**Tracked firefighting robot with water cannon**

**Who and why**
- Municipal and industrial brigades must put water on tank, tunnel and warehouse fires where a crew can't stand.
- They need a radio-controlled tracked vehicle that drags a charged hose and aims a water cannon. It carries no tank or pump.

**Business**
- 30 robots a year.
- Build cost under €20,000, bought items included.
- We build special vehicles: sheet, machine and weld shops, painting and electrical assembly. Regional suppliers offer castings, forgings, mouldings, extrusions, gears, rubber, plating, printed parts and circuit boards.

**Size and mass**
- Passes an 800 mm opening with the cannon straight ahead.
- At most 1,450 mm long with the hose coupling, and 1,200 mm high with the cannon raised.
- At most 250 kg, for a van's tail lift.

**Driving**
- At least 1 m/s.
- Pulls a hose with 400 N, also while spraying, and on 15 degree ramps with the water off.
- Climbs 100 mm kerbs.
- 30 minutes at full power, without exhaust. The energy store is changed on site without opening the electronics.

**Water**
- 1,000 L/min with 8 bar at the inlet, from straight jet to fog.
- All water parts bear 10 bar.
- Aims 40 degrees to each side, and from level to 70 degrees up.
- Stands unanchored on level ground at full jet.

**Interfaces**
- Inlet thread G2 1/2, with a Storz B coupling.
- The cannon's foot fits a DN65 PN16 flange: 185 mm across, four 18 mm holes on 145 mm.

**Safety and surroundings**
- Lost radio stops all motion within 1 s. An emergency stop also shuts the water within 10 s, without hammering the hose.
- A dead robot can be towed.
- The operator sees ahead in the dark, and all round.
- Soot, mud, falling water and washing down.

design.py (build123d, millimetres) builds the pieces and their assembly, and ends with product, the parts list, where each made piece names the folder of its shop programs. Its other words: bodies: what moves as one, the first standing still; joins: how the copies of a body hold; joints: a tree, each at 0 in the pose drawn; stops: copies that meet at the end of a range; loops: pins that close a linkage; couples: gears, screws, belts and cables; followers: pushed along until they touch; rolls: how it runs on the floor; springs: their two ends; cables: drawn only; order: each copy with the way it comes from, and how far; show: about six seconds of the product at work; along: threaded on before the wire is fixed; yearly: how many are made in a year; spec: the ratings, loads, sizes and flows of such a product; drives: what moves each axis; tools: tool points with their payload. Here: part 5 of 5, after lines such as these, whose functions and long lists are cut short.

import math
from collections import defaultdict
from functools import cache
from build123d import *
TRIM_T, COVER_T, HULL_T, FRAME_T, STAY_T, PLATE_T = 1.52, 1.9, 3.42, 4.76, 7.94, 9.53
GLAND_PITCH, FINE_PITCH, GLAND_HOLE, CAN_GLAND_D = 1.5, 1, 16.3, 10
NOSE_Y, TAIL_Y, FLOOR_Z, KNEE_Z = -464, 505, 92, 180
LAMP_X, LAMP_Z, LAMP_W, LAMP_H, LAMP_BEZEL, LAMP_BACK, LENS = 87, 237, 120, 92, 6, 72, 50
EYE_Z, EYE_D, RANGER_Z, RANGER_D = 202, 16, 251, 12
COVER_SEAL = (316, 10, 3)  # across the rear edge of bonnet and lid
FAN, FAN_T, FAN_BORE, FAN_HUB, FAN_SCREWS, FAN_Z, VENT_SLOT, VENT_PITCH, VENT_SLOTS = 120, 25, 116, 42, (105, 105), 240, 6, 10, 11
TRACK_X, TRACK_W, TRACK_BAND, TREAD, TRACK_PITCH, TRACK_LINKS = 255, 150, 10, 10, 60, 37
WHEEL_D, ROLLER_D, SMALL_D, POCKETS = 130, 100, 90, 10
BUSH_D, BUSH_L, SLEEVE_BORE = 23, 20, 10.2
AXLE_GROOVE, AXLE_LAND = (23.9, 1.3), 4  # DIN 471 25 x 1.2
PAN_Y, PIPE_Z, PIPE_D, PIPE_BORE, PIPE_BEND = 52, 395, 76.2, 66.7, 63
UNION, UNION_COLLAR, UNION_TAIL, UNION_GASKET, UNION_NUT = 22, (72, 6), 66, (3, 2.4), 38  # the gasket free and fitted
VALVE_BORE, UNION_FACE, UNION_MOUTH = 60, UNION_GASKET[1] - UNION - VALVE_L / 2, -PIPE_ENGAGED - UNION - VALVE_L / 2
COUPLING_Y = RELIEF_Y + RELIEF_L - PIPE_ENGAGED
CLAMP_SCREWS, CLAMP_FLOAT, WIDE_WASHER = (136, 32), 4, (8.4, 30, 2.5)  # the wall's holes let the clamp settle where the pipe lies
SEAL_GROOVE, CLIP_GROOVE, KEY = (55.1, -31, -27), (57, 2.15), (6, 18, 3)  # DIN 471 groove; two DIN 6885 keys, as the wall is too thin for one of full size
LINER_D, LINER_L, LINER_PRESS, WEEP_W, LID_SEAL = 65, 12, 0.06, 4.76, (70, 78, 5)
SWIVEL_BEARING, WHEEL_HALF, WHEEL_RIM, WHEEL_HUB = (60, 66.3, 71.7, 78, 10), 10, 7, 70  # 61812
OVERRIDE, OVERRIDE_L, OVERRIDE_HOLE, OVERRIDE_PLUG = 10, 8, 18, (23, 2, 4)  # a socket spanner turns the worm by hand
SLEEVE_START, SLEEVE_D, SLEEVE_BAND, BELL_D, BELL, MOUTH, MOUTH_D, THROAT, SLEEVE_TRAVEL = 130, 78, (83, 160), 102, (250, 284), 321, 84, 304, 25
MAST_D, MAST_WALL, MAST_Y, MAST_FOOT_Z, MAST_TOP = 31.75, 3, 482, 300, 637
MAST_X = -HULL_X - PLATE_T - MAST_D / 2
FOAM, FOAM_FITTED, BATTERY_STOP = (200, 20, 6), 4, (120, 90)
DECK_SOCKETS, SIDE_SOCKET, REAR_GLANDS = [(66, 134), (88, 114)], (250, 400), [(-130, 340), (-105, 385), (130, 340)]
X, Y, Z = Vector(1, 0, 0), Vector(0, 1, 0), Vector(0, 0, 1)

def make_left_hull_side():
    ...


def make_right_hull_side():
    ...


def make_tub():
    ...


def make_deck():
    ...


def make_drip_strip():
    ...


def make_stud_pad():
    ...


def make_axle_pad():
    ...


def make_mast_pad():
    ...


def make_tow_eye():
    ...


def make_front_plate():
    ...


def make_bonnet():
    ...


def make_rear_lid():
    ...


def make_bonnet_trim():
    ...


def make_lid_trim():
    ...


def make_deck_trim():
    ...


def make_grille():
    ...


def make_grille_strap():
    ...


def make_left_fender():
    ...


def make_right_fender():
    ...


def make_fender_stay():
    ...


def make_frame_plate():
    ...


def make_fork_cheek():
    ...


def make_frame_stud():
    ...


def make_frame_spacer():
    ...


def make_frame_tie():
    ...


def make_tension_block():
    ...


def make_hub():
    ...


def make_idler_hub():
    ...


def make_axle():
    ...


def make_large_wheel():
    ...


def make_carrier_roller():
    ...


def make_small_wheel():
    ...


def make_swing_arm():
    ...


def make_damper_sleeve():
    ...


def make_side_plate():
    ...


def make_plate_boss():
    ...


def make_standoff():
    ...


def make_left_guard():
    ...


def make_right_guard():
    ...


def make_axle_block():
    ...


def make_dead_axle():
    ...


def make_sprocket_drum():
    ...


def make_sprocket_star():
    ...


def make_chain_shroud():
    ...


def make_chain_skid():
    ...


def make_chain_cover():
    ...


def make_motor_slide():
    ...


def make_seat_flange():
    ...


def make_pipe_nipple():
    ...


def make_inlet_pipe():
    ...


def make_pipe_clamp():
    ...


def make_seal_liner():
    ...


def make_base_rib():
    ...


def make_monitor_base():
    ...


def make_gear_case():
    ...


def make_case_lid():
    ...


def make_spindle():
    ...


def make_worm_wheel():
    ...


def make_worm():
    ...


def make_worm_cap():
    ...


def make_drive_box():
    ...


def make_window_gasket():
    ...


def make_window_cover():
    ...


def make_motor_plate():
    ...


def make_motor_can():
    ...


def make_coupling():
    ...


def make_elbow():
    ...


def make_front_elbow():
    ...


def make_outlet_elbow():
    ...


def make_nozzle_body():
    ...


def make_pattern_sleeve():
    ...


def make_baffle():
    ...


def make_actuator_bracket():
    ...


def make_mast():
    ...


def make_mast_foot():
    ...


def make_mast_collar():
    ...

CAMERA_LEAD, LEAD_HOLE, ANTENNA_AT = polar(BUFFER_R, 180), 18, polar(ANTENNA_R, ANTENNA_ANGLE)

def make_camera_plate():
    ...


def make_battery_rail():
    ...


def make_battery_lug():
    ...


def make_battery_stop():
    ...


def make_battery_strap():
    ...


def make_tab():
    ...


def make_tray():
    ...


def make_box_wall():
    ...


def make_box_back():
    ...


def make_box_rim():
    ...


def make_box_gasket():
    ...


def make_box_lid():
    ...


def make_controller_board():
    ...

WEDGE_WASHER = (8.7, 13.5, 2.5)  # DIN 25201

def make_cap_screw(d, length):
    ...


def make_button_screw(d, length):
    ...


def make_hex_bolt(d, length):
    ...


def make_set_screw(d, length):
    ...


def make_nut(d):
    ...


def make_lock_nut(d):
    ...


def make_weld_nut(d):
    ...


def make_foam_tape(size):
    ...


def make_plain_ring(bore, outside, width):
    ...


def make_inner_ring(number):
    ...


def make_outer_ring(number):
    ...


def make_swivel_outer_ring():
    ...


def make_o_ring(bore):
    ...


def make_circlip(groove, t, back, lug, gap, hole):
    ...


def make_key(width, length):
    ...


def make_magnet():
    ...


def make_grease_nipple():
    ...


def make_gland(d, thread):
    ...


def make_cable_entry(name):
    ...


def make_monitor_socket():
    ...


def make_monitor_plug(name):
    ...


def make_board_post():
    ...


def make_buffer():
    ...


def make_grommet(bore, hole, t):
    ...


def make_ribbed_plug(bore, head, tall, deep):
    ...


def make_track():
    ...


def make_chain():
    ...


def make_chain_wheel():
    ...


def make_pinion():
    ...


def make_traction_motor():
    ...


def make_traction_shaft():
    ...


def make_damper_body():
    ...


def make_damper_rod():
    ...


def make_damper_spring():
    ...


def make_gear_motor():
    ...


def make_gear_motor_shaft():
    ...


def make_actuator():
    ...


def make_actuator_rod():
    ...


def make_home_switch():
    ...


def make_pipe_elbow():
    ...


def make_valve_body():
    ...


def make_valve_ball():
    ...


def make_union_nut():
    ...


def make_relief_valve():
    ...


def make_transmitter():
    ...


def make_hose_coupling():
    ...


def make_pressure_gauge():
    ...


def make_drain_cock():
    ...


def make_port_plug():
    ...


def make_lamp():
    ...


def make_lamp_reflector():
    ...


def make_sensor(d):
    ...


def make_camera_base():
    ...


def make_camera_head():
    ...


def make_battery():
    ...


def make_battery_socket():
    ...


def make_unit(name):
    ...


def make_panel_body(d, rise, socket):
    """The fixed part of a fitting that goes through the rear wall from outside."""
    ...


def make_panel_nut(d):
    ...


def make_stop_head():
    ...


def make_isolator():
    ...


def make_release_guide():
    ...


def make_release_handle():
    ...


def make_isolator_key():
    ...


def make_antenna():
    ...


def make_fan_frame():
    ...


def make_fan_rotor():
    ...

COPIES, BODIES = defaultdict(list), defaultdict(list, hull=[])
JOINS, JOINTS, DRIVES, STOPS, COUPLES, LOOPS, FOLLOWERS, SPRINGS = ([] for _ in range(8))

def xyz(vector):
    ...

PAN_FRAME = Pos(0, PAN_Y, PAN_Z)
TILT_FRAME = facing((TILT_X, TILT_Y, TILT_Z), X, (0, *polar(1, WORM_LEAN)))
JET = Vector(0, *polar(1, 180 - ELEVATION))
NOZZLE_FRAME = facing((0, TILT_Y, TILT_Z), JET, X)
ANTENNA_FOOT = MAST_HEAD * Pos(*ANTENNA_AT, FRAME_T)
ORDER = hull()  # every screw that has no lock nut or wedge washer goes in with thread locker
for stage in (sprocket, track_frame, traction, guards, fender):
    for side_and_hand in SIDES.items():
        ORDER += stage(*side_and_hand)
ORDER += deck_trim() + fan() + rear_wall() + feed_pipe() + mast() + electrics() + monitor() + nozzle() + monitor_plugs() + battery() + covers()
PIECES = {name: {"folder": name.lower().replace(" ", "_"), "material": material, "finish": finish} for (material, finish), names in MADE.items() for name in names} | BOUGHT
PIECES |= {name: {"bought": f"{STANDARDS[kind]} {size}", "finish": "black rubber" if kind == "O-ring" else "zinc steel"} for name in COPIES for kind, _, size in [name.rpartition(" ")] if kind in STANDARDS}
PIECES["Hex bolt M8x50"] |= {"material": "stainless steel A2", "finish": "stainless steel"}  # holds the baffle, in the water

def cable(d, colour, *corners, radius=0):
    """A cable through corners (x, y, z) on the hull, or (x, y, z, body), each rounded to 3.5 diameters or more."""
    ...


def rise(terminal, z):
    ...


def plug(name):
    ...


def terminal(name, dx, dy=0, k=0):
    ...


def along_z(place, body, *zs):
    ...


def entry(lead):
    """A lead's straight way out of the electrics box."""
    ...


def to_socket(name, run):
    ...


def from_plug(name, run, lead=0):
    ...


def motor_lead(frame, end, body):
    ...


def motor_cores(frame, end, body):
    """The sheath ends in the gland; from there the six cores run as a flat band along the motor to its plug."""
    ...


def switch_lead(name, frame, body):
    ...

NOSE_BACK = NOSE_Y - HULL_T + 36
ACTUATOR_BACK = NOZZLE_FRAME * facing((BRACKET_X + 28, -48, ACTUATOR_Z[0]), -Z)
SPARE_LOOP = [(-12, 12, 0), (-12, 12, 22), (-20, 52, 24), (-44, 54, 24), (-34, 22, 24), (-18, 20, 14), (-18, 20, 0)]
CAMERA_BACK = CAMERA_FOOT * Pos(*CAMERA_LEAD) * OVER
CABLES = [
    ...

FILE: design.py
    cable(3, "black", *rise(plug("fan"), 330), (-60, -230, 358), *entry("fan"), (-76, 40, 320), (-76, TAIL_Y - 16, FAN_Z + 20), (-FAN / 2, TAIL_Y - 16, FAN_Z + 20)),
    *[cable(4, "black", *rise(plug(name), 349), (x, -345, 349), (x, -345, 320), *entry(name), *rise((side * LAMP_X, NOSE_Y + 20, LAMP_Z + LAMP_BACK / 2), 320)[::-1])
      for name, side, x in (("left lamp", 1, 26), ("right lamp", -1, -60))],
    *[cable(4, "black", *rise(plug(name), 349), (x, -345, 349), (x, -345, 320), *entry(name)[1:], (x, NOSE_BACK - 5, 270), (-32, NOSE_BACK + 6, z + 15), (-32, NOSE_BACK + 36, z), (0, NOSE_BACK + 36, z), (0, NOSE_BACK, z))
      for name, x, z in (("eye", -13, EYE_Z), ("ranger", 0, RANGER_Z))],
    cable(3, "black", *rise(terminal("Radio", -16, 12), 338), (13, -360, 326), *entry("video"), (20, NOSE_BACK - 3, 270), (26, NOSE_BACK + 20, EYE_Z + 40), (4, NOSE_BACK + 20, EYE_Z), (4, NOSE_BACK, EYE_Z)),
    cable(5, "black", *rise(terminal("Radio", 16), 338), (20, -275, 362), (-60, -170, 384), *entry("antenna"), (REAR_GLANDS[1][0], 60, REAR_GLANDS[1][1]), (REAR_GLANDS[1][0], TAIL_Y + 55, REAR_GLANDS[1][1]),
          *along_z(ANTENNA_FOOT, "hull", -200, -16)),
    cable(7, "black", *along_z(CAMERA_BACK, "hull", 0, 150), (MAST_X - 14, TAIL_Y + 10, 385), (MAST_X - 4, TAIL_Y + 60, REAR_GLANDS[0][1]), (REAR_GLANDS[0][0], TAIL_Y + 60, REAR_GLANDS[0][1]),
          (REAR_GLANDS[0][0], 60, REAR_GLANDS[0][1]), *entry("camera")[::-1], (-118, -200, 362), (-20, -272, 354), *rise(terminal("Radio", 0, 12), 350)[::-1]),
    cable(7, "black", *rise(plug("pan"), 338), (-12, -200, 344), *entry("pan"), (-10, 15, 330), *to_socket("pan", 140)),
    cable(7, "grey", *rise(plug("tilt"), 346), (12, -200, 352), *entry("tilt"), (70, 30, 395), *to_socket("tilt", 75)),
    cable(7, "black", *rise(plug("nozzle"), 330), (40, -215, 334), (52, -150, 384), *entry("nozzle"), (120, 60, 400), *to_socket("nozzle", 43)),
    cable(5, "black", *from_plug("pan", 19), (10, 146, 537), (-60, 112, 534), (-80, 44, 545), *motor_lead(PAN_FRAME, -1, "hull")),
    cable(3, "black", *from_plug("pan", 14, 1), (90, 128, 570), *switch_lead("pan", PAN_FRAME, "hull")),
    cable(5, "grey", *from_plug("tilt", 126), (60, 45, 646), (38, -8, 642), (12, -50, 585), (-10, -25, 650, "pan"), (-55, -22, 720, "pan"), *motor_lead(TILT_FRAME, 1, "pan"), radius=20),
    cable(3, "grey", *from_plug("tilt", 132, 1), (64, 45, 652), (40, -13, 646), (12, -58, 582), (-14, -33, 646, "pan"), (-40, -24, 690, "pan"), *switch_lead("tilt", TILT_FRAME, "pan"), radius=15),
    *[cable(1.5, "grey", *motor_cores(*motor)) for motor in ((PAN_FRAME, -1, "hull"), (TILT_FRAME, 1, "pan"))],
    cable(7, "black", *from_plug("nozzle", 30), (325, 225, 385), (332, 160, 445), (283, 90, 535), (160, -10, 618), *along_z(ACTUATOR_BACK, "tilt", 70, 0), radius=150),
    cable(3, "black", *[(*(ACTUATOR_BACK * Pos(*p)).position, "tilt") for p in SPARE_LOOP]),  # the slack of the potentiometer's lead
]

if __name__ == "__main__":
    assembly = Compound(children=[
        *[place * make_tub() for place in COPIES["Tub"]],  # Tub
        *[place * make_deck() for place in COPIES["Deck"]],  # Deck
        *[place * make_drip_strip() for place in COPIES["Drip strip"]],  # Drip strip
        *[place * make_battery_stop() for place in COPIES["Battery stop"]],  # Battery stop
        *[place * make_battery_rail() for place in COPIES["Battery rail"]],  # Battery rail
        *[place * make_battery_lug() for place in COPIES["Battery lug"]],  # Battery lug
        *[place * make_battery_socket() for place in COPIES["Battery socket"]],  # Battery socket
        *[place * make_tow_eye() for place in COPIES["Tow eye"]],  # Tow eye
        *[place * make_left_hull_side() for place in COPIES["Left hull side"]],  # Left hull side
        *[place * make_tab() for place in COPIES["Tab"]],  # Tab
        *[place * make_axle_pad() for place in COPIES["Axle pad"]],  # Axle pad
        *[place * make_stud_pad() for place in COPIES["Stud pad"]],  # Stud pad
        *[place * make_chain_shroud() for place in COPIES["Chain shroud"]],  # Chain shroud
        *[place * make_chain_skid() for place in COPIES["Chain skid"]],  # Chain skid
        *[place * make_chain_cover() for place in COPIES["Chain cover"]],  # Chain cover
        *[place * make_right_hull_side() for place in COPIES["Right hull side"]],  # Right hull side
        *[place * make_mast_pad() for place in COPIES["Mast pad"]],  # Mast pad
        *[place * make_sprocket_star() for place in COPIES["Sprocket star"]],  # Sprocket star
        *[place * make_sprocket_drum() for place in COPIES["Sprocket drum"]],  # Sprocket drum
        *[place * make_chain_wheel() for place in COPIES["Chain wheel"]],  # Chain wheel
        *[place * make_dead_axle() for place in COPIES["Dead axle"]],  # Dead axle
        *[place * make_circlip(AXLE_GROOVE[0], 1.2, 3, 4.4, 4.2, 2) for place in COPIES["Axle circlip"]],  # Axle circlip
        *[place * make_frame_plate() for place in COPIES["Frame plate"]],  # Frame plate
        *[place * make_fork_cheek() for place in COPIES["Fork cheek"]],  # Fork cheek
        *[place * make_frame_spacer() for place in COPIES["Frame spacer"]],  # Frame spacer
        *[place * make_hub() for place in COPIES["Hub"]],  # Hub
        *[place * make_idler_hub() for place in COPIES["Idler hub"]],  # Idler hub
        *[place * make_frame_tie() for place in COPIES["Frame tie"]],  # Frame tie
        *[place * make_tension_block() for place in COPIES["Tension block"]],  # Tension block
        *[place * make_swing_arm() for place in COPIES["Swing arm"]],  # Swing arm
        *[place * make_plain_ring(20, BUSH_D, BUSH_L) for place in COPIES["Pivot bush"]],  # Pivot bush
        *[place * make_damper_body() for place in COPIES["Damper body"]],  # Damper body
        *[place * make_damper_rod() for place in COPIES["Damper rod"]],  # Damper rod
        *[place * make_damper_spring() for place in COPIES["Damper spring"]],  # Damper spring
        *[place * make_damper_sleeve() for place in COPIES["Damper sleeve"]],  # Damper sleeve
        *[place * make_axle() for place in COPIES["Axle"]],  # Axle
        *[place * make_small_wheel() for place in COPIES["Small wheel"]],  # Small wheel
        *[place * make_plain_ring(*WEDGE_WASHER) for place in COPIES["Wedge washer"]],  # Wedge washer
        *[place * make_standoff() for place in COPIES["Standoff"]],  # Standoff
        *[place * make_frame_stud() for place in COPIES["Frame stud"]],  # Frame stud
        *[place * make_plate_boss() for place in COPIES["Plate boss"]],  # Plate boss
        *[place * make_large_wheel() for place in COPIES["Large wheel"]],  # Large wheel
        *[place * make_carrier_roller() for place in COPIES["Carrier roller"]],  # Carrier roller
        *[place * make_traction_motor() for place in COPIES["Traction motor"]],  # Traction motor
        *[place * make_traction_shaft() for place in COPIES["Traction motor shaft"]],  # Traction motor shaft
        *[place * make_motor_slide() for place in COPIES["Motor slide"]],  # Motor slide
        *[place * make_pinion() for place in COPIES["Pinion"]],  # Pinion
        *[place * make_chain() for place in COPIES["Chain"]],  # Chain
        *[place * make_track() for place in COPIES["Track"]],  # Track
        *[place * make_key(6, 25) for place in COPIES["Key 6x25"]],  # Key 6x25
        *[place * make_left_guard() for place in COPIES["Left guard"]],  # Left guard
        *[place * make_axle_block() for place in COPIES["Axle block"]],  # Axle block
        *[place * make_side_plate() for place in COPIES["Side plate"]],  # Side plate
        *[place * make_right_guard() for place in COPIES["Right guard"]],  # Right guard
        *[place * make_fender_stay() for place in COPIES["Fender stay"]],  # Fender stay
        *[place * make_left_fender() for place in COPIES["Left fender"]],  # Left fender
        *[place * make_right_fender() for place in COPIES["Right fender"]],  # Right fender
        *[place * make_deck_trim() for place in COPIES["Deck trim"]],  # Deck trim
        *[place * make_fan_frame() for place in COPIES["Fan"]],  # Fan
        *[place * make_fan_rotor() for place in COPIES["Fan rotor"]],  # Fan rotor
        *[place * make_seat_flange() for place in COPIES["Seat flange"]],  # Seat flange

        *[place * make_pipe_elbow() for place in COPIES["Pipe bend"]],  # Pipe bend
        *[place * make_pipe_nipple() for place in COPIES["Pipe nipple"]],  # Pipe nipple
        *[place * make_valve_body() for place in COPIES["Valve body"]],  # Valve body
        *[place * make_valve_ball() for place in COPIES["Valve ball"]],  # Valve ball
        *[place * make_union_nut() for place in COPIES["Union nut"]],  # Union nut
        *[place * make_plain_ring(VALVE_BORE, UNION_COLLAR[0], UNION_GASKET[0]) for place in COPIES["Union gasket"]],  # Union gasket
        *[place * make_inlet_pipe() for place in COPIES["Inlet pipe"]],  # Inlet pipe
        *[place * make_pipe_clamp() for place in COPIES["Pipe clamp"]],  # Pipe clamp
        *[place * make_plain_ring(*WIDE_WASHER) for place in COPIES["Wide washer"]],  # Wide washer
        *[place * make_relief_valve() for place in COPIES["Relief valve"]],  # Relief valve
        *[place * make_transmitter() for place in COPIES["Pressure transmitter"]],  # Pressure transmitter
        *[place * make_hose_coupling() for place in COPIES["Hose coupling"]],  # Hose coupling
        *[place * make_mast() for place in COPIES["Mast"]],  # Mast
        *[place * make_mast_foot() for place in COPIES["Mast foot"]],  # Mast foot
        *[place * make_mast_collar() for place in COPIES["Mast collar"]],  # Mast collar
        *[place * make_camera_plate() for place in COPIES["Camera plate"]],  # Camera plate
        *[place * make_ribbed_plug(MAST_D - 2 * MAST_WALL, MAST_D, 4, 12) for place in COPIES["Tube plug"]],  # Tube plug
        *[place * make_grommet(7, LEAD_HOLE, FRAME_T) for place in COPIES["Cable grommet"]],  # Cable grommet
        *[place * make_camera_base() for place in COPIES["Camera base"]],  # Camera base
        *[place * make_camera_head() for place in COPIES["Camera head"]],  # Camera head
        *[place * make_buffer() for place in COPIES["Rubber buffer"]],  # Rubber buffer
        *[place * make_battery() for place in COPIES["Battery"]],  # Battery
        *[place * make_battery_strap() for place in COPIES["Battery strap"]],  # Battery strap
        *[place * make_foam_tape(FOAM) for place in COPIES["Foam tape"]],  # Foam tape
        *[place * make_foam_tape(COVER_SEAL) for place in COPIES["Cover seal"]],  # Cover seal
        *[place * make_tray() for place in COPIES["Tray"]],  # Tray
        *[place * make_box_wall() for place in COPIES["Box wall"]],  # Box wall
        *[place * make_box_back() for place in COPIES["Box back"]],  # Box back
        *[place * make_box_rim() for place in COPIES["Box rim"]],  # Box rim
        *[place * make_box_gasket() for place in COPIES["Box gasket"]],  # Box gasket
        *[place * make_box_lid() for place in COPIES["Box lid"]],  # Box lid
        *[place * make_cable_entry("Right cable entry") for place in COPIES["Right cable entry"]],  # Right cable entry
        *[place * make_cable_entry("Left cable entry") for place in COPIES["Left cable entry"]],  # Left cable entry
        *[place * make_cable_entry("Front cable entry") for place in COPIES["Front cable entry"]],  # Front cable entry
        *[place * make_unit("Traction driver") for place in COPIES["Traction driver"]],  # Traction driver
        *[place * make_unit("Converter") for place in COPIES["Converter"]],  # Converter
        *[place * make_unit("Main fuse") for place in COPIES["Main fuse"]],  # Main fuse
        *[place * make_unit("Branch fuse") for place in COPIES["Branch fuse"]],  # Branch fuse
        *[place * make_unit("Contactor") for place in COPIES["Contactor"]],  # Contactor
        *[place * make_unit("Precharge relay") for place in COPIES["Precharge relay"]],  # Precharge relay
        *[place * make_unit("Precharge resistor") for place in COPIES["Precharge resistor"]],  # Precharge resistor
        *[place * make_unit("Radio") for place in COPIES["Radio"]],  # Radio
        *[place * make_board_post() for place in COPIES["Board post"]],  # Board post
        *[place * make_controller_board() for place in COPIES["Controller board"]],  # Controller board
        *[place * make_panel_body(22, 11, 18.2) for place in COPIES["Stop button"]],  # Stop button
        *[place * make_stop_head() for place in COPIES["Stop button head"]],  # Stop button head
        *[place * make_isolator() for place in COPIES["Isolator"]],  # Isolator
        *[place * make_isolator_key() for place in COPIES["Isolator key"]],  # Isolator key
        *[place * make_release_guide() for place in COPIES["Brake release"]],  # Brake release
        *[place * make_release_handle() for place in COPIES["Brake release handle"]],  # Brake release handle
        *[place * make_panel_body(22, 12, 16) for place in COPIES["Charging socket"]],  # Charging socket
        *[place * make_antenna() for place in COPIES["Antenna"]],  # Antenna
        *[place * make_gland(16, 8) for place in COPIES["Gland M16"]],  # Gland M16
        *[place * make_monitor_socket() for place in COPIES["Pan socket"]],  # Pan socket
        *[place * make_monitor_socket() for place in COPIES["Tilt socket"]],  # Tilt socket
        *[place * make_monitor_socket() for place in COPIES["Nozzle socket"]],  # Nozzle socket
        *[place * make_monitor_plug("pan") for place in COPIES["Pan plug"]],  # Pan plug
        *[place * make_monitor_plug("tilt") for place in COPIES["Tilt plug"]],  # Tilt plug
        *[place * make_monitor_plug("nozzle") for place in COPIES["Nozzle plug"]],  # Nozzle plug
        *[place * make_monitor_base() for place in COPIES["Monitor base"]],  # Monitor base
        *[place * make_base_rib() for place in COPIES["Base rib"]],  # Base rib
        *[place * make_seal_liner() for place in COPIES["Seal liner"]],  # Seal liner
        *[place * make_gear_case() for place in COPIES["Gear case"]],  # Gear case
        *[place * make_case_lid() for place in COPIES["Case lid"]],  # Case lid
        *[place * make_plain_ring(LID_SEAL[0] - 0.4, LID_SEAL[1] + 0.2, LID_SEAL[2]) for place in COPIES["Lid seal"]],  # Lid seal
        *[place * make_spindle() for place in COPIES["Spindle"]],  # Spindle
        *[place * make_worm_wheel() for place in COPIES["Worm wheel"]],  # Worm wheel
        *[place * make_magnet() for place in COPIES["Magnet"]],  # Magnet
        *[place * make_key(*KEY[:2]) for place in COPIES["Key 6x18"]],  # Key 6x18
        *[place * make_circlip(CLIP_GROOVE[0], 2, 5.8, 6.3, 6.3, 2.5) for place in COPIES["Circlip"]],  # Circlip
        *[place * make_home_switch() for place in COPIES["Home switch"]],  # Home switch
        *[place * make_worm() for place in COPIES["Worm"]],  # Worm
        *[place * make_gear_motor() for place in COPIES["Pan motor"]],  # Pan motor
        *[place * make_gear_motor_shaft() for place in COPIES["Pan motor shaft"]],  # Pan motor shaft
        *[place * make_motor_plate() for place in COPIES["Motor plate"]],  # Motor plate
        *[place * make_worm_cap() for place in COPIES["Worm cap"]],  # Worm cap
        *[place * make_ribbed_plug(OVERRIDE_HOLE, *OVERRIDE_PLUG) for place in COPIES["Override plug"]],  # Override plug
        *[place * make_coupling() for place in COPIES["Coupling"]],  # Coupling
        *[place * make_drive_box() for place in COPIES["Drive box"]],  # Drive box
        *[place * make_window_gasket() for place in COPIES["Window gasket"]],  # Window gasket
        *[place * make_window_cover() for place in COPIES["Window cover"]],  # Window cover
        *[place * make_motor_can() for place in COPIES["Motor can"]],  # Motor can
        *[place * make_gland(CAN_GLAND_D, 3) for place in COPIES["Gland M10"]],  # Gland M10
        *[place * make_grease_nipple() for place in COPIES["Grease nipple"]],  # Grease nipple
        *[place * make_elbow() for place in COPIES["Elbow"]],  # Elbow
        *[place * make_pressure_gauge() for place in COPIES["Pressure gauge"]],  # Pressure gauge
        *[place * make_drain_cock() for place in COPIES["Drain cock"]],  # Drain cock
        *[place * make_front_elbow() for place in COPIES["Front elbow"]],  # Front elbow
        *[place * make_port_plug() for place in COPIES["Port plug"]],  # Port plug
        *[place * make_gear_motor() for place in COPIES["Tilt motor"]],  # Tilt motor
        *[place * make_gear_motor_shaft() for place in COPIES["Tilt motor shaft"]],  # Tilt motor shaft
        *[place * make_outlet_elbow() for place in COPIES["Outlet elbow"]],  # Outlet elbow
        *[place * make_actuator() for place in COPIES["Nozzle actuator"]],  # Nozzle actuator
        *[place * make_actuator_rod() for place in COPIES["Nozzle actuator rod"]],  # Nozzle actuator rod
        *[place * make_actuator_bracket() for place in COPIES["Actuator bracket"]],  # Actuator bracket
        *[place * make_nozzle_body() for place in COPIES["Nozzle body"]],  # Nozzle body
        *[place * make_pattern_sleeve() for place in COPIES["Pattern sleeve"]],  # Pattern sleeve
        *[place * make_baffle() for place in COPIES["Baffle"]],  # Baffle
        *[place * make_front_plate() for place in COPIES["Front plate"]],  # Front plate
        *[place * make_lamp() for place in COPIES["Lamp"]],  # Lamp
        *[place * make_lamp_reflector() for place in COPIES["Lamp reflector"]],  # Lamp reflector
        *[place * make_sensor(EYE_D) for place in COPIES["Driving camera"]],  # Driving camera
        *[place * make_sensor(RANGER_D) for place in COPIES["Range sensor"]],  # Range sensor
        *[place * make_bonnet() for place in COPIES["Bonnet"]],  # Bonnet
        *[place * make_bonnet_trim() for place in COPIES["Bonnet trim"]],  # Bonnet trim
        *[place * make_grille() for place in COPIES["Grille"]],  # Grille
        *[place * make_grille_strap() for place in COPIES["Grille strap"]],  # Grille strap
        *[place * make_rear_lid() for place in COPIES["Rear lid"]],  # Rear lid
        *[place * make_lid_trim() for place in COPIES["Lid trim"]],  # Lid trim
        *[place * make_inner_ring("6001") for place in COPIES["Bearing 6001 inner ring"]],  # Bearing 6001 inner ring
        *[place * make_outer_ring("6001") for place in COPIES["Bearing 6001 outer ring"]],  # Bearing 6001 outer ring
        *[place * make_inner_ring("6004") for place in COPIES["Bearing 6004 inner ring"]],  # Bearing 6004 inner ring
        *[place * make_outer_ring("6004") for place in COPIES["Bearing 6004 outer ring"]],  # Bearing 6004 outer ring
        *[place * make_inner_ring("6005") for place in COPIES["Bearing 6005 inner ring"]],  # Bearing 6005 inner ring
        *[place * make_outer_ring("6005") for place in COPIES["Bearing 6005 outer ring"]],  # Bearing 6005 outer ring
        *[place * make_plain_ring(*SWIVEL_BEARING[:2], SWIVEL_BEARING[4]) for place in COPIES["Bearing 61812 inner ring"]],  # Bearing 61812 inner ring
        *[place * make_swivel_outer_ring() for place in COPIES["Bearing 61812 outer ring"]],  # Bearing 61812 outer ring
        *[place * make_button_screw(3, 4) for place in COPIES["Button screw M3x4"]],  # Button screw M3x4
        *[place * make_button_screw(3, 8) for place in COPIES["Button screw M3x8"]],  # Button screw M3x8
        *[place * make_button_screw(3, 10) for place in COPIES["Button screw M3x10"]],  # Button screw M3x10
        *[place * make_button_screw(4, 6) for place in COPIES["Button screw M4x6"]],  # Button screw M4x6
        *[place * make_button_screw(4, 10) for place in COPIES["Button screw M4x10"]],  # Button screw M4x10
        *[place * make_button_screw(4, 16) for place in COPIES["Button screw M4x16"]],  # Button screw M4x16
        *[place * make_button_screw(4, 25) for place in COPIES["Button screw M4x25"]],  # Button screw M4x25
        *[place * make_button_screw(4, 35) for place in COPIES["Button screw M4x35"]],  # Button screw M4x35
        *[place * make_button_screw(5, 12) for place in COPIES["Button screw M5x12"]],  # Button screw M5x12
        *[place * make_button_screw(5, 16) for place in COPIES["Button screw M5x16"]],  # Button screw M5x16
        *[place * make_button_screw(5, 20) for place in COPIES["Button screw M5x20"]],  # Button screw M5x20
        *[place * make_button_screw(6, 10) for place in COPIES["Button screw M6x10"]],  # Button screw M6x10
        *[place * make_button_screw(6, 12) for place in COPIES["Button screw M6x12"]],  # Button screw M6x12
        *[place * make_button_screw(6, 16) for place in COPIES["Button screw M6x16"]],  # Button screw M6x16
        *[place * make_button_screw(8, 16) for place in COPIES["Button screw M8x16"]],  # Button screw M8x16
        *[place * make_button_screw(8, 20) for place in COPIES["Button screw M8x20"]],  # Button screw M8x20
        *[place * make_cap_screw(3, 6) for place in COPIES["Cap screw M3x6"]],  # Cap screw M3x6
        *[place * make_cap_screw(4, 8) for place in COPIES["Cap screw M4x8"]],  # Cap screw M4x8
        *[place * make_cap_screw(4, 12) for place in COPIES["Cap screw M4x12"]],  # Cap screw M4x12
        *[place * make_cap_screw(4, 16) for place in COPIES["Cap screw M4x16"]],  # Cap screw M4x16
        *[place * make_cap_screw(4, 20) for place in COPIES["Cap screw M4x20"]],  # Cap screw M4x20
        *[place * make_cap_screw(5, 8) for place in COPIES["Cap screw M5x8"]],  # Cap screw M5x8
        *[place * make_cap_screw(5, 10) for place in COPIES["Cap screw M5x10"]],  # Cap screw M5x10
        *[place * make_cap_screw(6, 10) for place in COPIES["Cap screw M6x10"]],  # Cap screw M6x10
        *[place * make_cap_screw(6, 12) for place in COPIES["Cap screw M6x12"]],  # Cap screw M6x12
        *[place * make_cap_screw(6, 16) for place in COPIES["Cap screw M6x16"]],  # Cap screw M6x16
        *[place * make_cap_screw(6, 20) for place in COPIES["Cap screw M6x20"]],  # Cap screw M6x20
        *[place * make_cap_screw(6, 25) for place in COPIES["Cap screw M6x25"]],  # Cap screw M6x25
        *[place * make_cap_screw(6, 30) for place in COPIES["Cap screw M6x30"]],  # Cap screw M6x30
        *[place * make_cap_screw(8, 20) for place in COPIES["Cap screw M8x20"]],  # Cap screw M8x20
        *[place * make_cap_screw(8, 25) for place in COPIES["Cap screw M8x25"]],  # Cap screw M8x25
        *[place * make_cap_screw(8, 50) for place in COPIES["Cap screw M8x50"]],  # Cap screw M8x50
        *[place * make_cap_screw(8, 140) for place in COPIES["Cap screw M8x140"]],  # Cap screw M8x140
        *[place * make_cap_screw(10, 75) for place in COPIES["Cap screw M10x75"]],  # Cap screw M10x75
        *[place * make_cap_screw(10, 85) for place in COPIES["Cap screw M10x85"]],  # Cap screw M10x85
        *[place * make_cap_screw(12, 30) for place in COPIES["Cap screw M12x30"]],  # Cap screw M12x30
        *[place * make_hex_bolt(6, 10) for place in COPIES["Hex bolt M6x10"]],  # Hex bolt M6x10
        *[place * make_hex_bolt(6, 20) for place in COPIES["Hex bolt M6x20"]],  # Hex bolt M6x20
        *[place * make_hex_bolt(6, 30) for place in COPIES["Hex bolt M6x30"]],  # Hex bolt M6x30
        *[place * make_hex_bolt(8, 25) for place in COPIES["Hex bolt M8x25"]],  # Hex bolt M8x25
        *[place * make_hex_bolt(8, 40) for place in COPIES["Hex bolt M8x40"]],  # Hex bolt M8x40
        *[place * make_hex_bolt(8, 50) for place in COPIES["Hex bolt M8x50"]],  # Hex bolt M8x50
        *[place * make_hex_bolt(8, 60) for place in COPIES["Hex bolt M8x60"]],  # Hex bolt M8x60
        *[place * make_hex_bolt(8, 70) for place in COPIES["Hex bolt M8x70"]],  # Hex bolt M8x70
        *[place * make_hex_bolt(10, 35) for place in COPIES["Hex bolt M10x35"]],  # Hex bolt M10x35
        *[place * make_hex_bolt(12, 110) for place in COPIES["Hex bolt M12x110"]],  # Hex bolt M12x110
        *[place * make_hex_bolt(16, 35) for place in COPIES["Hex bolt M16x35"]],  # Hex bolt M16x35
        *[place * make_lock_nut(4) for place in COPIES["Lock nut M4"]],  # Lock nut M4
        *[place * make_lock_nut(5) for place in COPIES["Lock nut M5"]],  # Lock nut M5
        *[place * make_lock_nut(6) for place in COPIES["Lock nut M6"]],  # Lock nut M6
        *[place * make_lock_nut(8) for place in COPIES["Lock nut M8"]],  # Lock nut M8
        *[place * make_nut(6) for place in COPIES["Nut M6"]],  # Nut M6
        *[place * make_nut(8) for place in COPIES["Nut M8"]],  # Nut M8
        *[place * make_nut(12) for place in COPIES["Nut M12"]],  # Nut M12
        *[place * make_o_ring(55) for place in COPIES["O-ring 55x3"]],  # O-ring 55x3
        *[place * make_o_ring(63) for place in COPIES["O-ring 63x3"]],  # O-ring 63x3
        *[place * make_o_ring(67) for place in COPIES["O-ring 67x3"]],  # O-ring 67x3
        *[place * make_panel_nut(12) for place in COPIES["Panel nut M12"]],  # Panel nut M12
        *[place * make_panel_nut(16) for place in COPIES["Panel nut M16"]],  # Panel nut M16
        *[place * make_panel_nut(22) for place in COPIES["Panel nut M22"]],  # Panel nut M22
        *[place * make_set_screw(4, 6) for place in COPIES["Set screw M4x6"]],  # Set screw M4x6
        *[place * make_set_screw(6, 10) for place in COPIES["Set screw M6x10"]],  # Set screw M6x10
        *[place * make_plain_ring(10.5, 20, 2) for place in COPIES["Washer M10"]],  # Washer M10
        *[place * make_plain_ring(17, 30, 3) for place in COPIES["Washer M16"]],  # Washer M16
        *[place * make_weld_nut(5) for place in COPIES["Weld nut M5"]],  # Weld nut M5
        *[place * make_weld_nut(6) for place in COPIES["Weld nut M6"]],  # Weld nut M6
    ])

product = {
    "name": "Tracked firefighting robot with water monitor",
    "yearly": 30,
    "pieces": PIECES,
    "bodies": dict(BODIES),
    "joins": JOINS,
    "joints": JOINTS,
    "stops": STOPS,
    "loops": LOOPS,
    "couples": COUPLES,
    "followers": FOLLOWERS,
    "springs": SPRINGS,
    "drives": DRIVES,
    "rolls": {"along": [0, -1, 0], "wheels": []},
    "tools": [{"on": "Pattern sleeve-1", "at": xyz((NOZZLE_FRAME * Pos(0, 0, MOUTH)).position), "payload_kg": 1}],  # the water in the nozzle
    "cables": CABLES,
    "order": ORDER,
    "show": [
        {"light": True, "seconds": 0.3},
        {"move": {"left track": 270, "right track": 270, "roll": POCKETS * TRACK_PITCH * 270 / 360, "valve": 90, "fan": 1080}, "seconds": 1.6},
        {"move": {"pan": 42, "tilt": -45, "camera": 45, "valve": 0}, "seconds": 1.4},
        {"move": {"pan": -42, "tilt": -15, "pattern": -SLEEVE_TRAVEL, "camera": -60}, "seconds": 1.8},
        {"move": {"pan": 0, "tilt": 0, "pattern": 0, "camera": 0}, "seconds": 1.2},
    ],
    "spec": {
        "grams": 233000,
        "volts": 48,
        "watts": 2300,
        "mates": [["Inlet pipe-1", "G2 1/2"]],
        # The hose pulls only as hard as the tracks do. From pressure and elevation the controller sets the drivers' current limit so that jet and hose together stay under 660 N m:
        # at 8 bar that leaves the hose 400 N with the jet level and 640 N at 13 degrees, and the full 1500 N only with the valve shut.
        # At 2 degrees of sudden pitch or 5 of heel the inclinometer cuts the tracks' torque within 50 ms, which slackens the hose; then the valve shuts, in 8 s against water hammer.
        # The loads below are for strength, at 10 bar.
        "loads": [{"in": "Elbow-1", "bar": 10}, {"on": "Nozzle body-1", "newtons": 880, "way": xyz(-JET)}, {"on": "Hose coupling-1", "newtons": 1500, "way": xyz(Y)}],
        "flows": [{"of": "water", "bar": 10, "in": [0, COUPLING_Y + 50, PIPE_Z], "out": xyz((NOZZLE_FRAME * Pos(0, 0, MOUTH - 4)).position), "open": {"valve": 0}, "shut": {"valve": 90}}],
    },
}
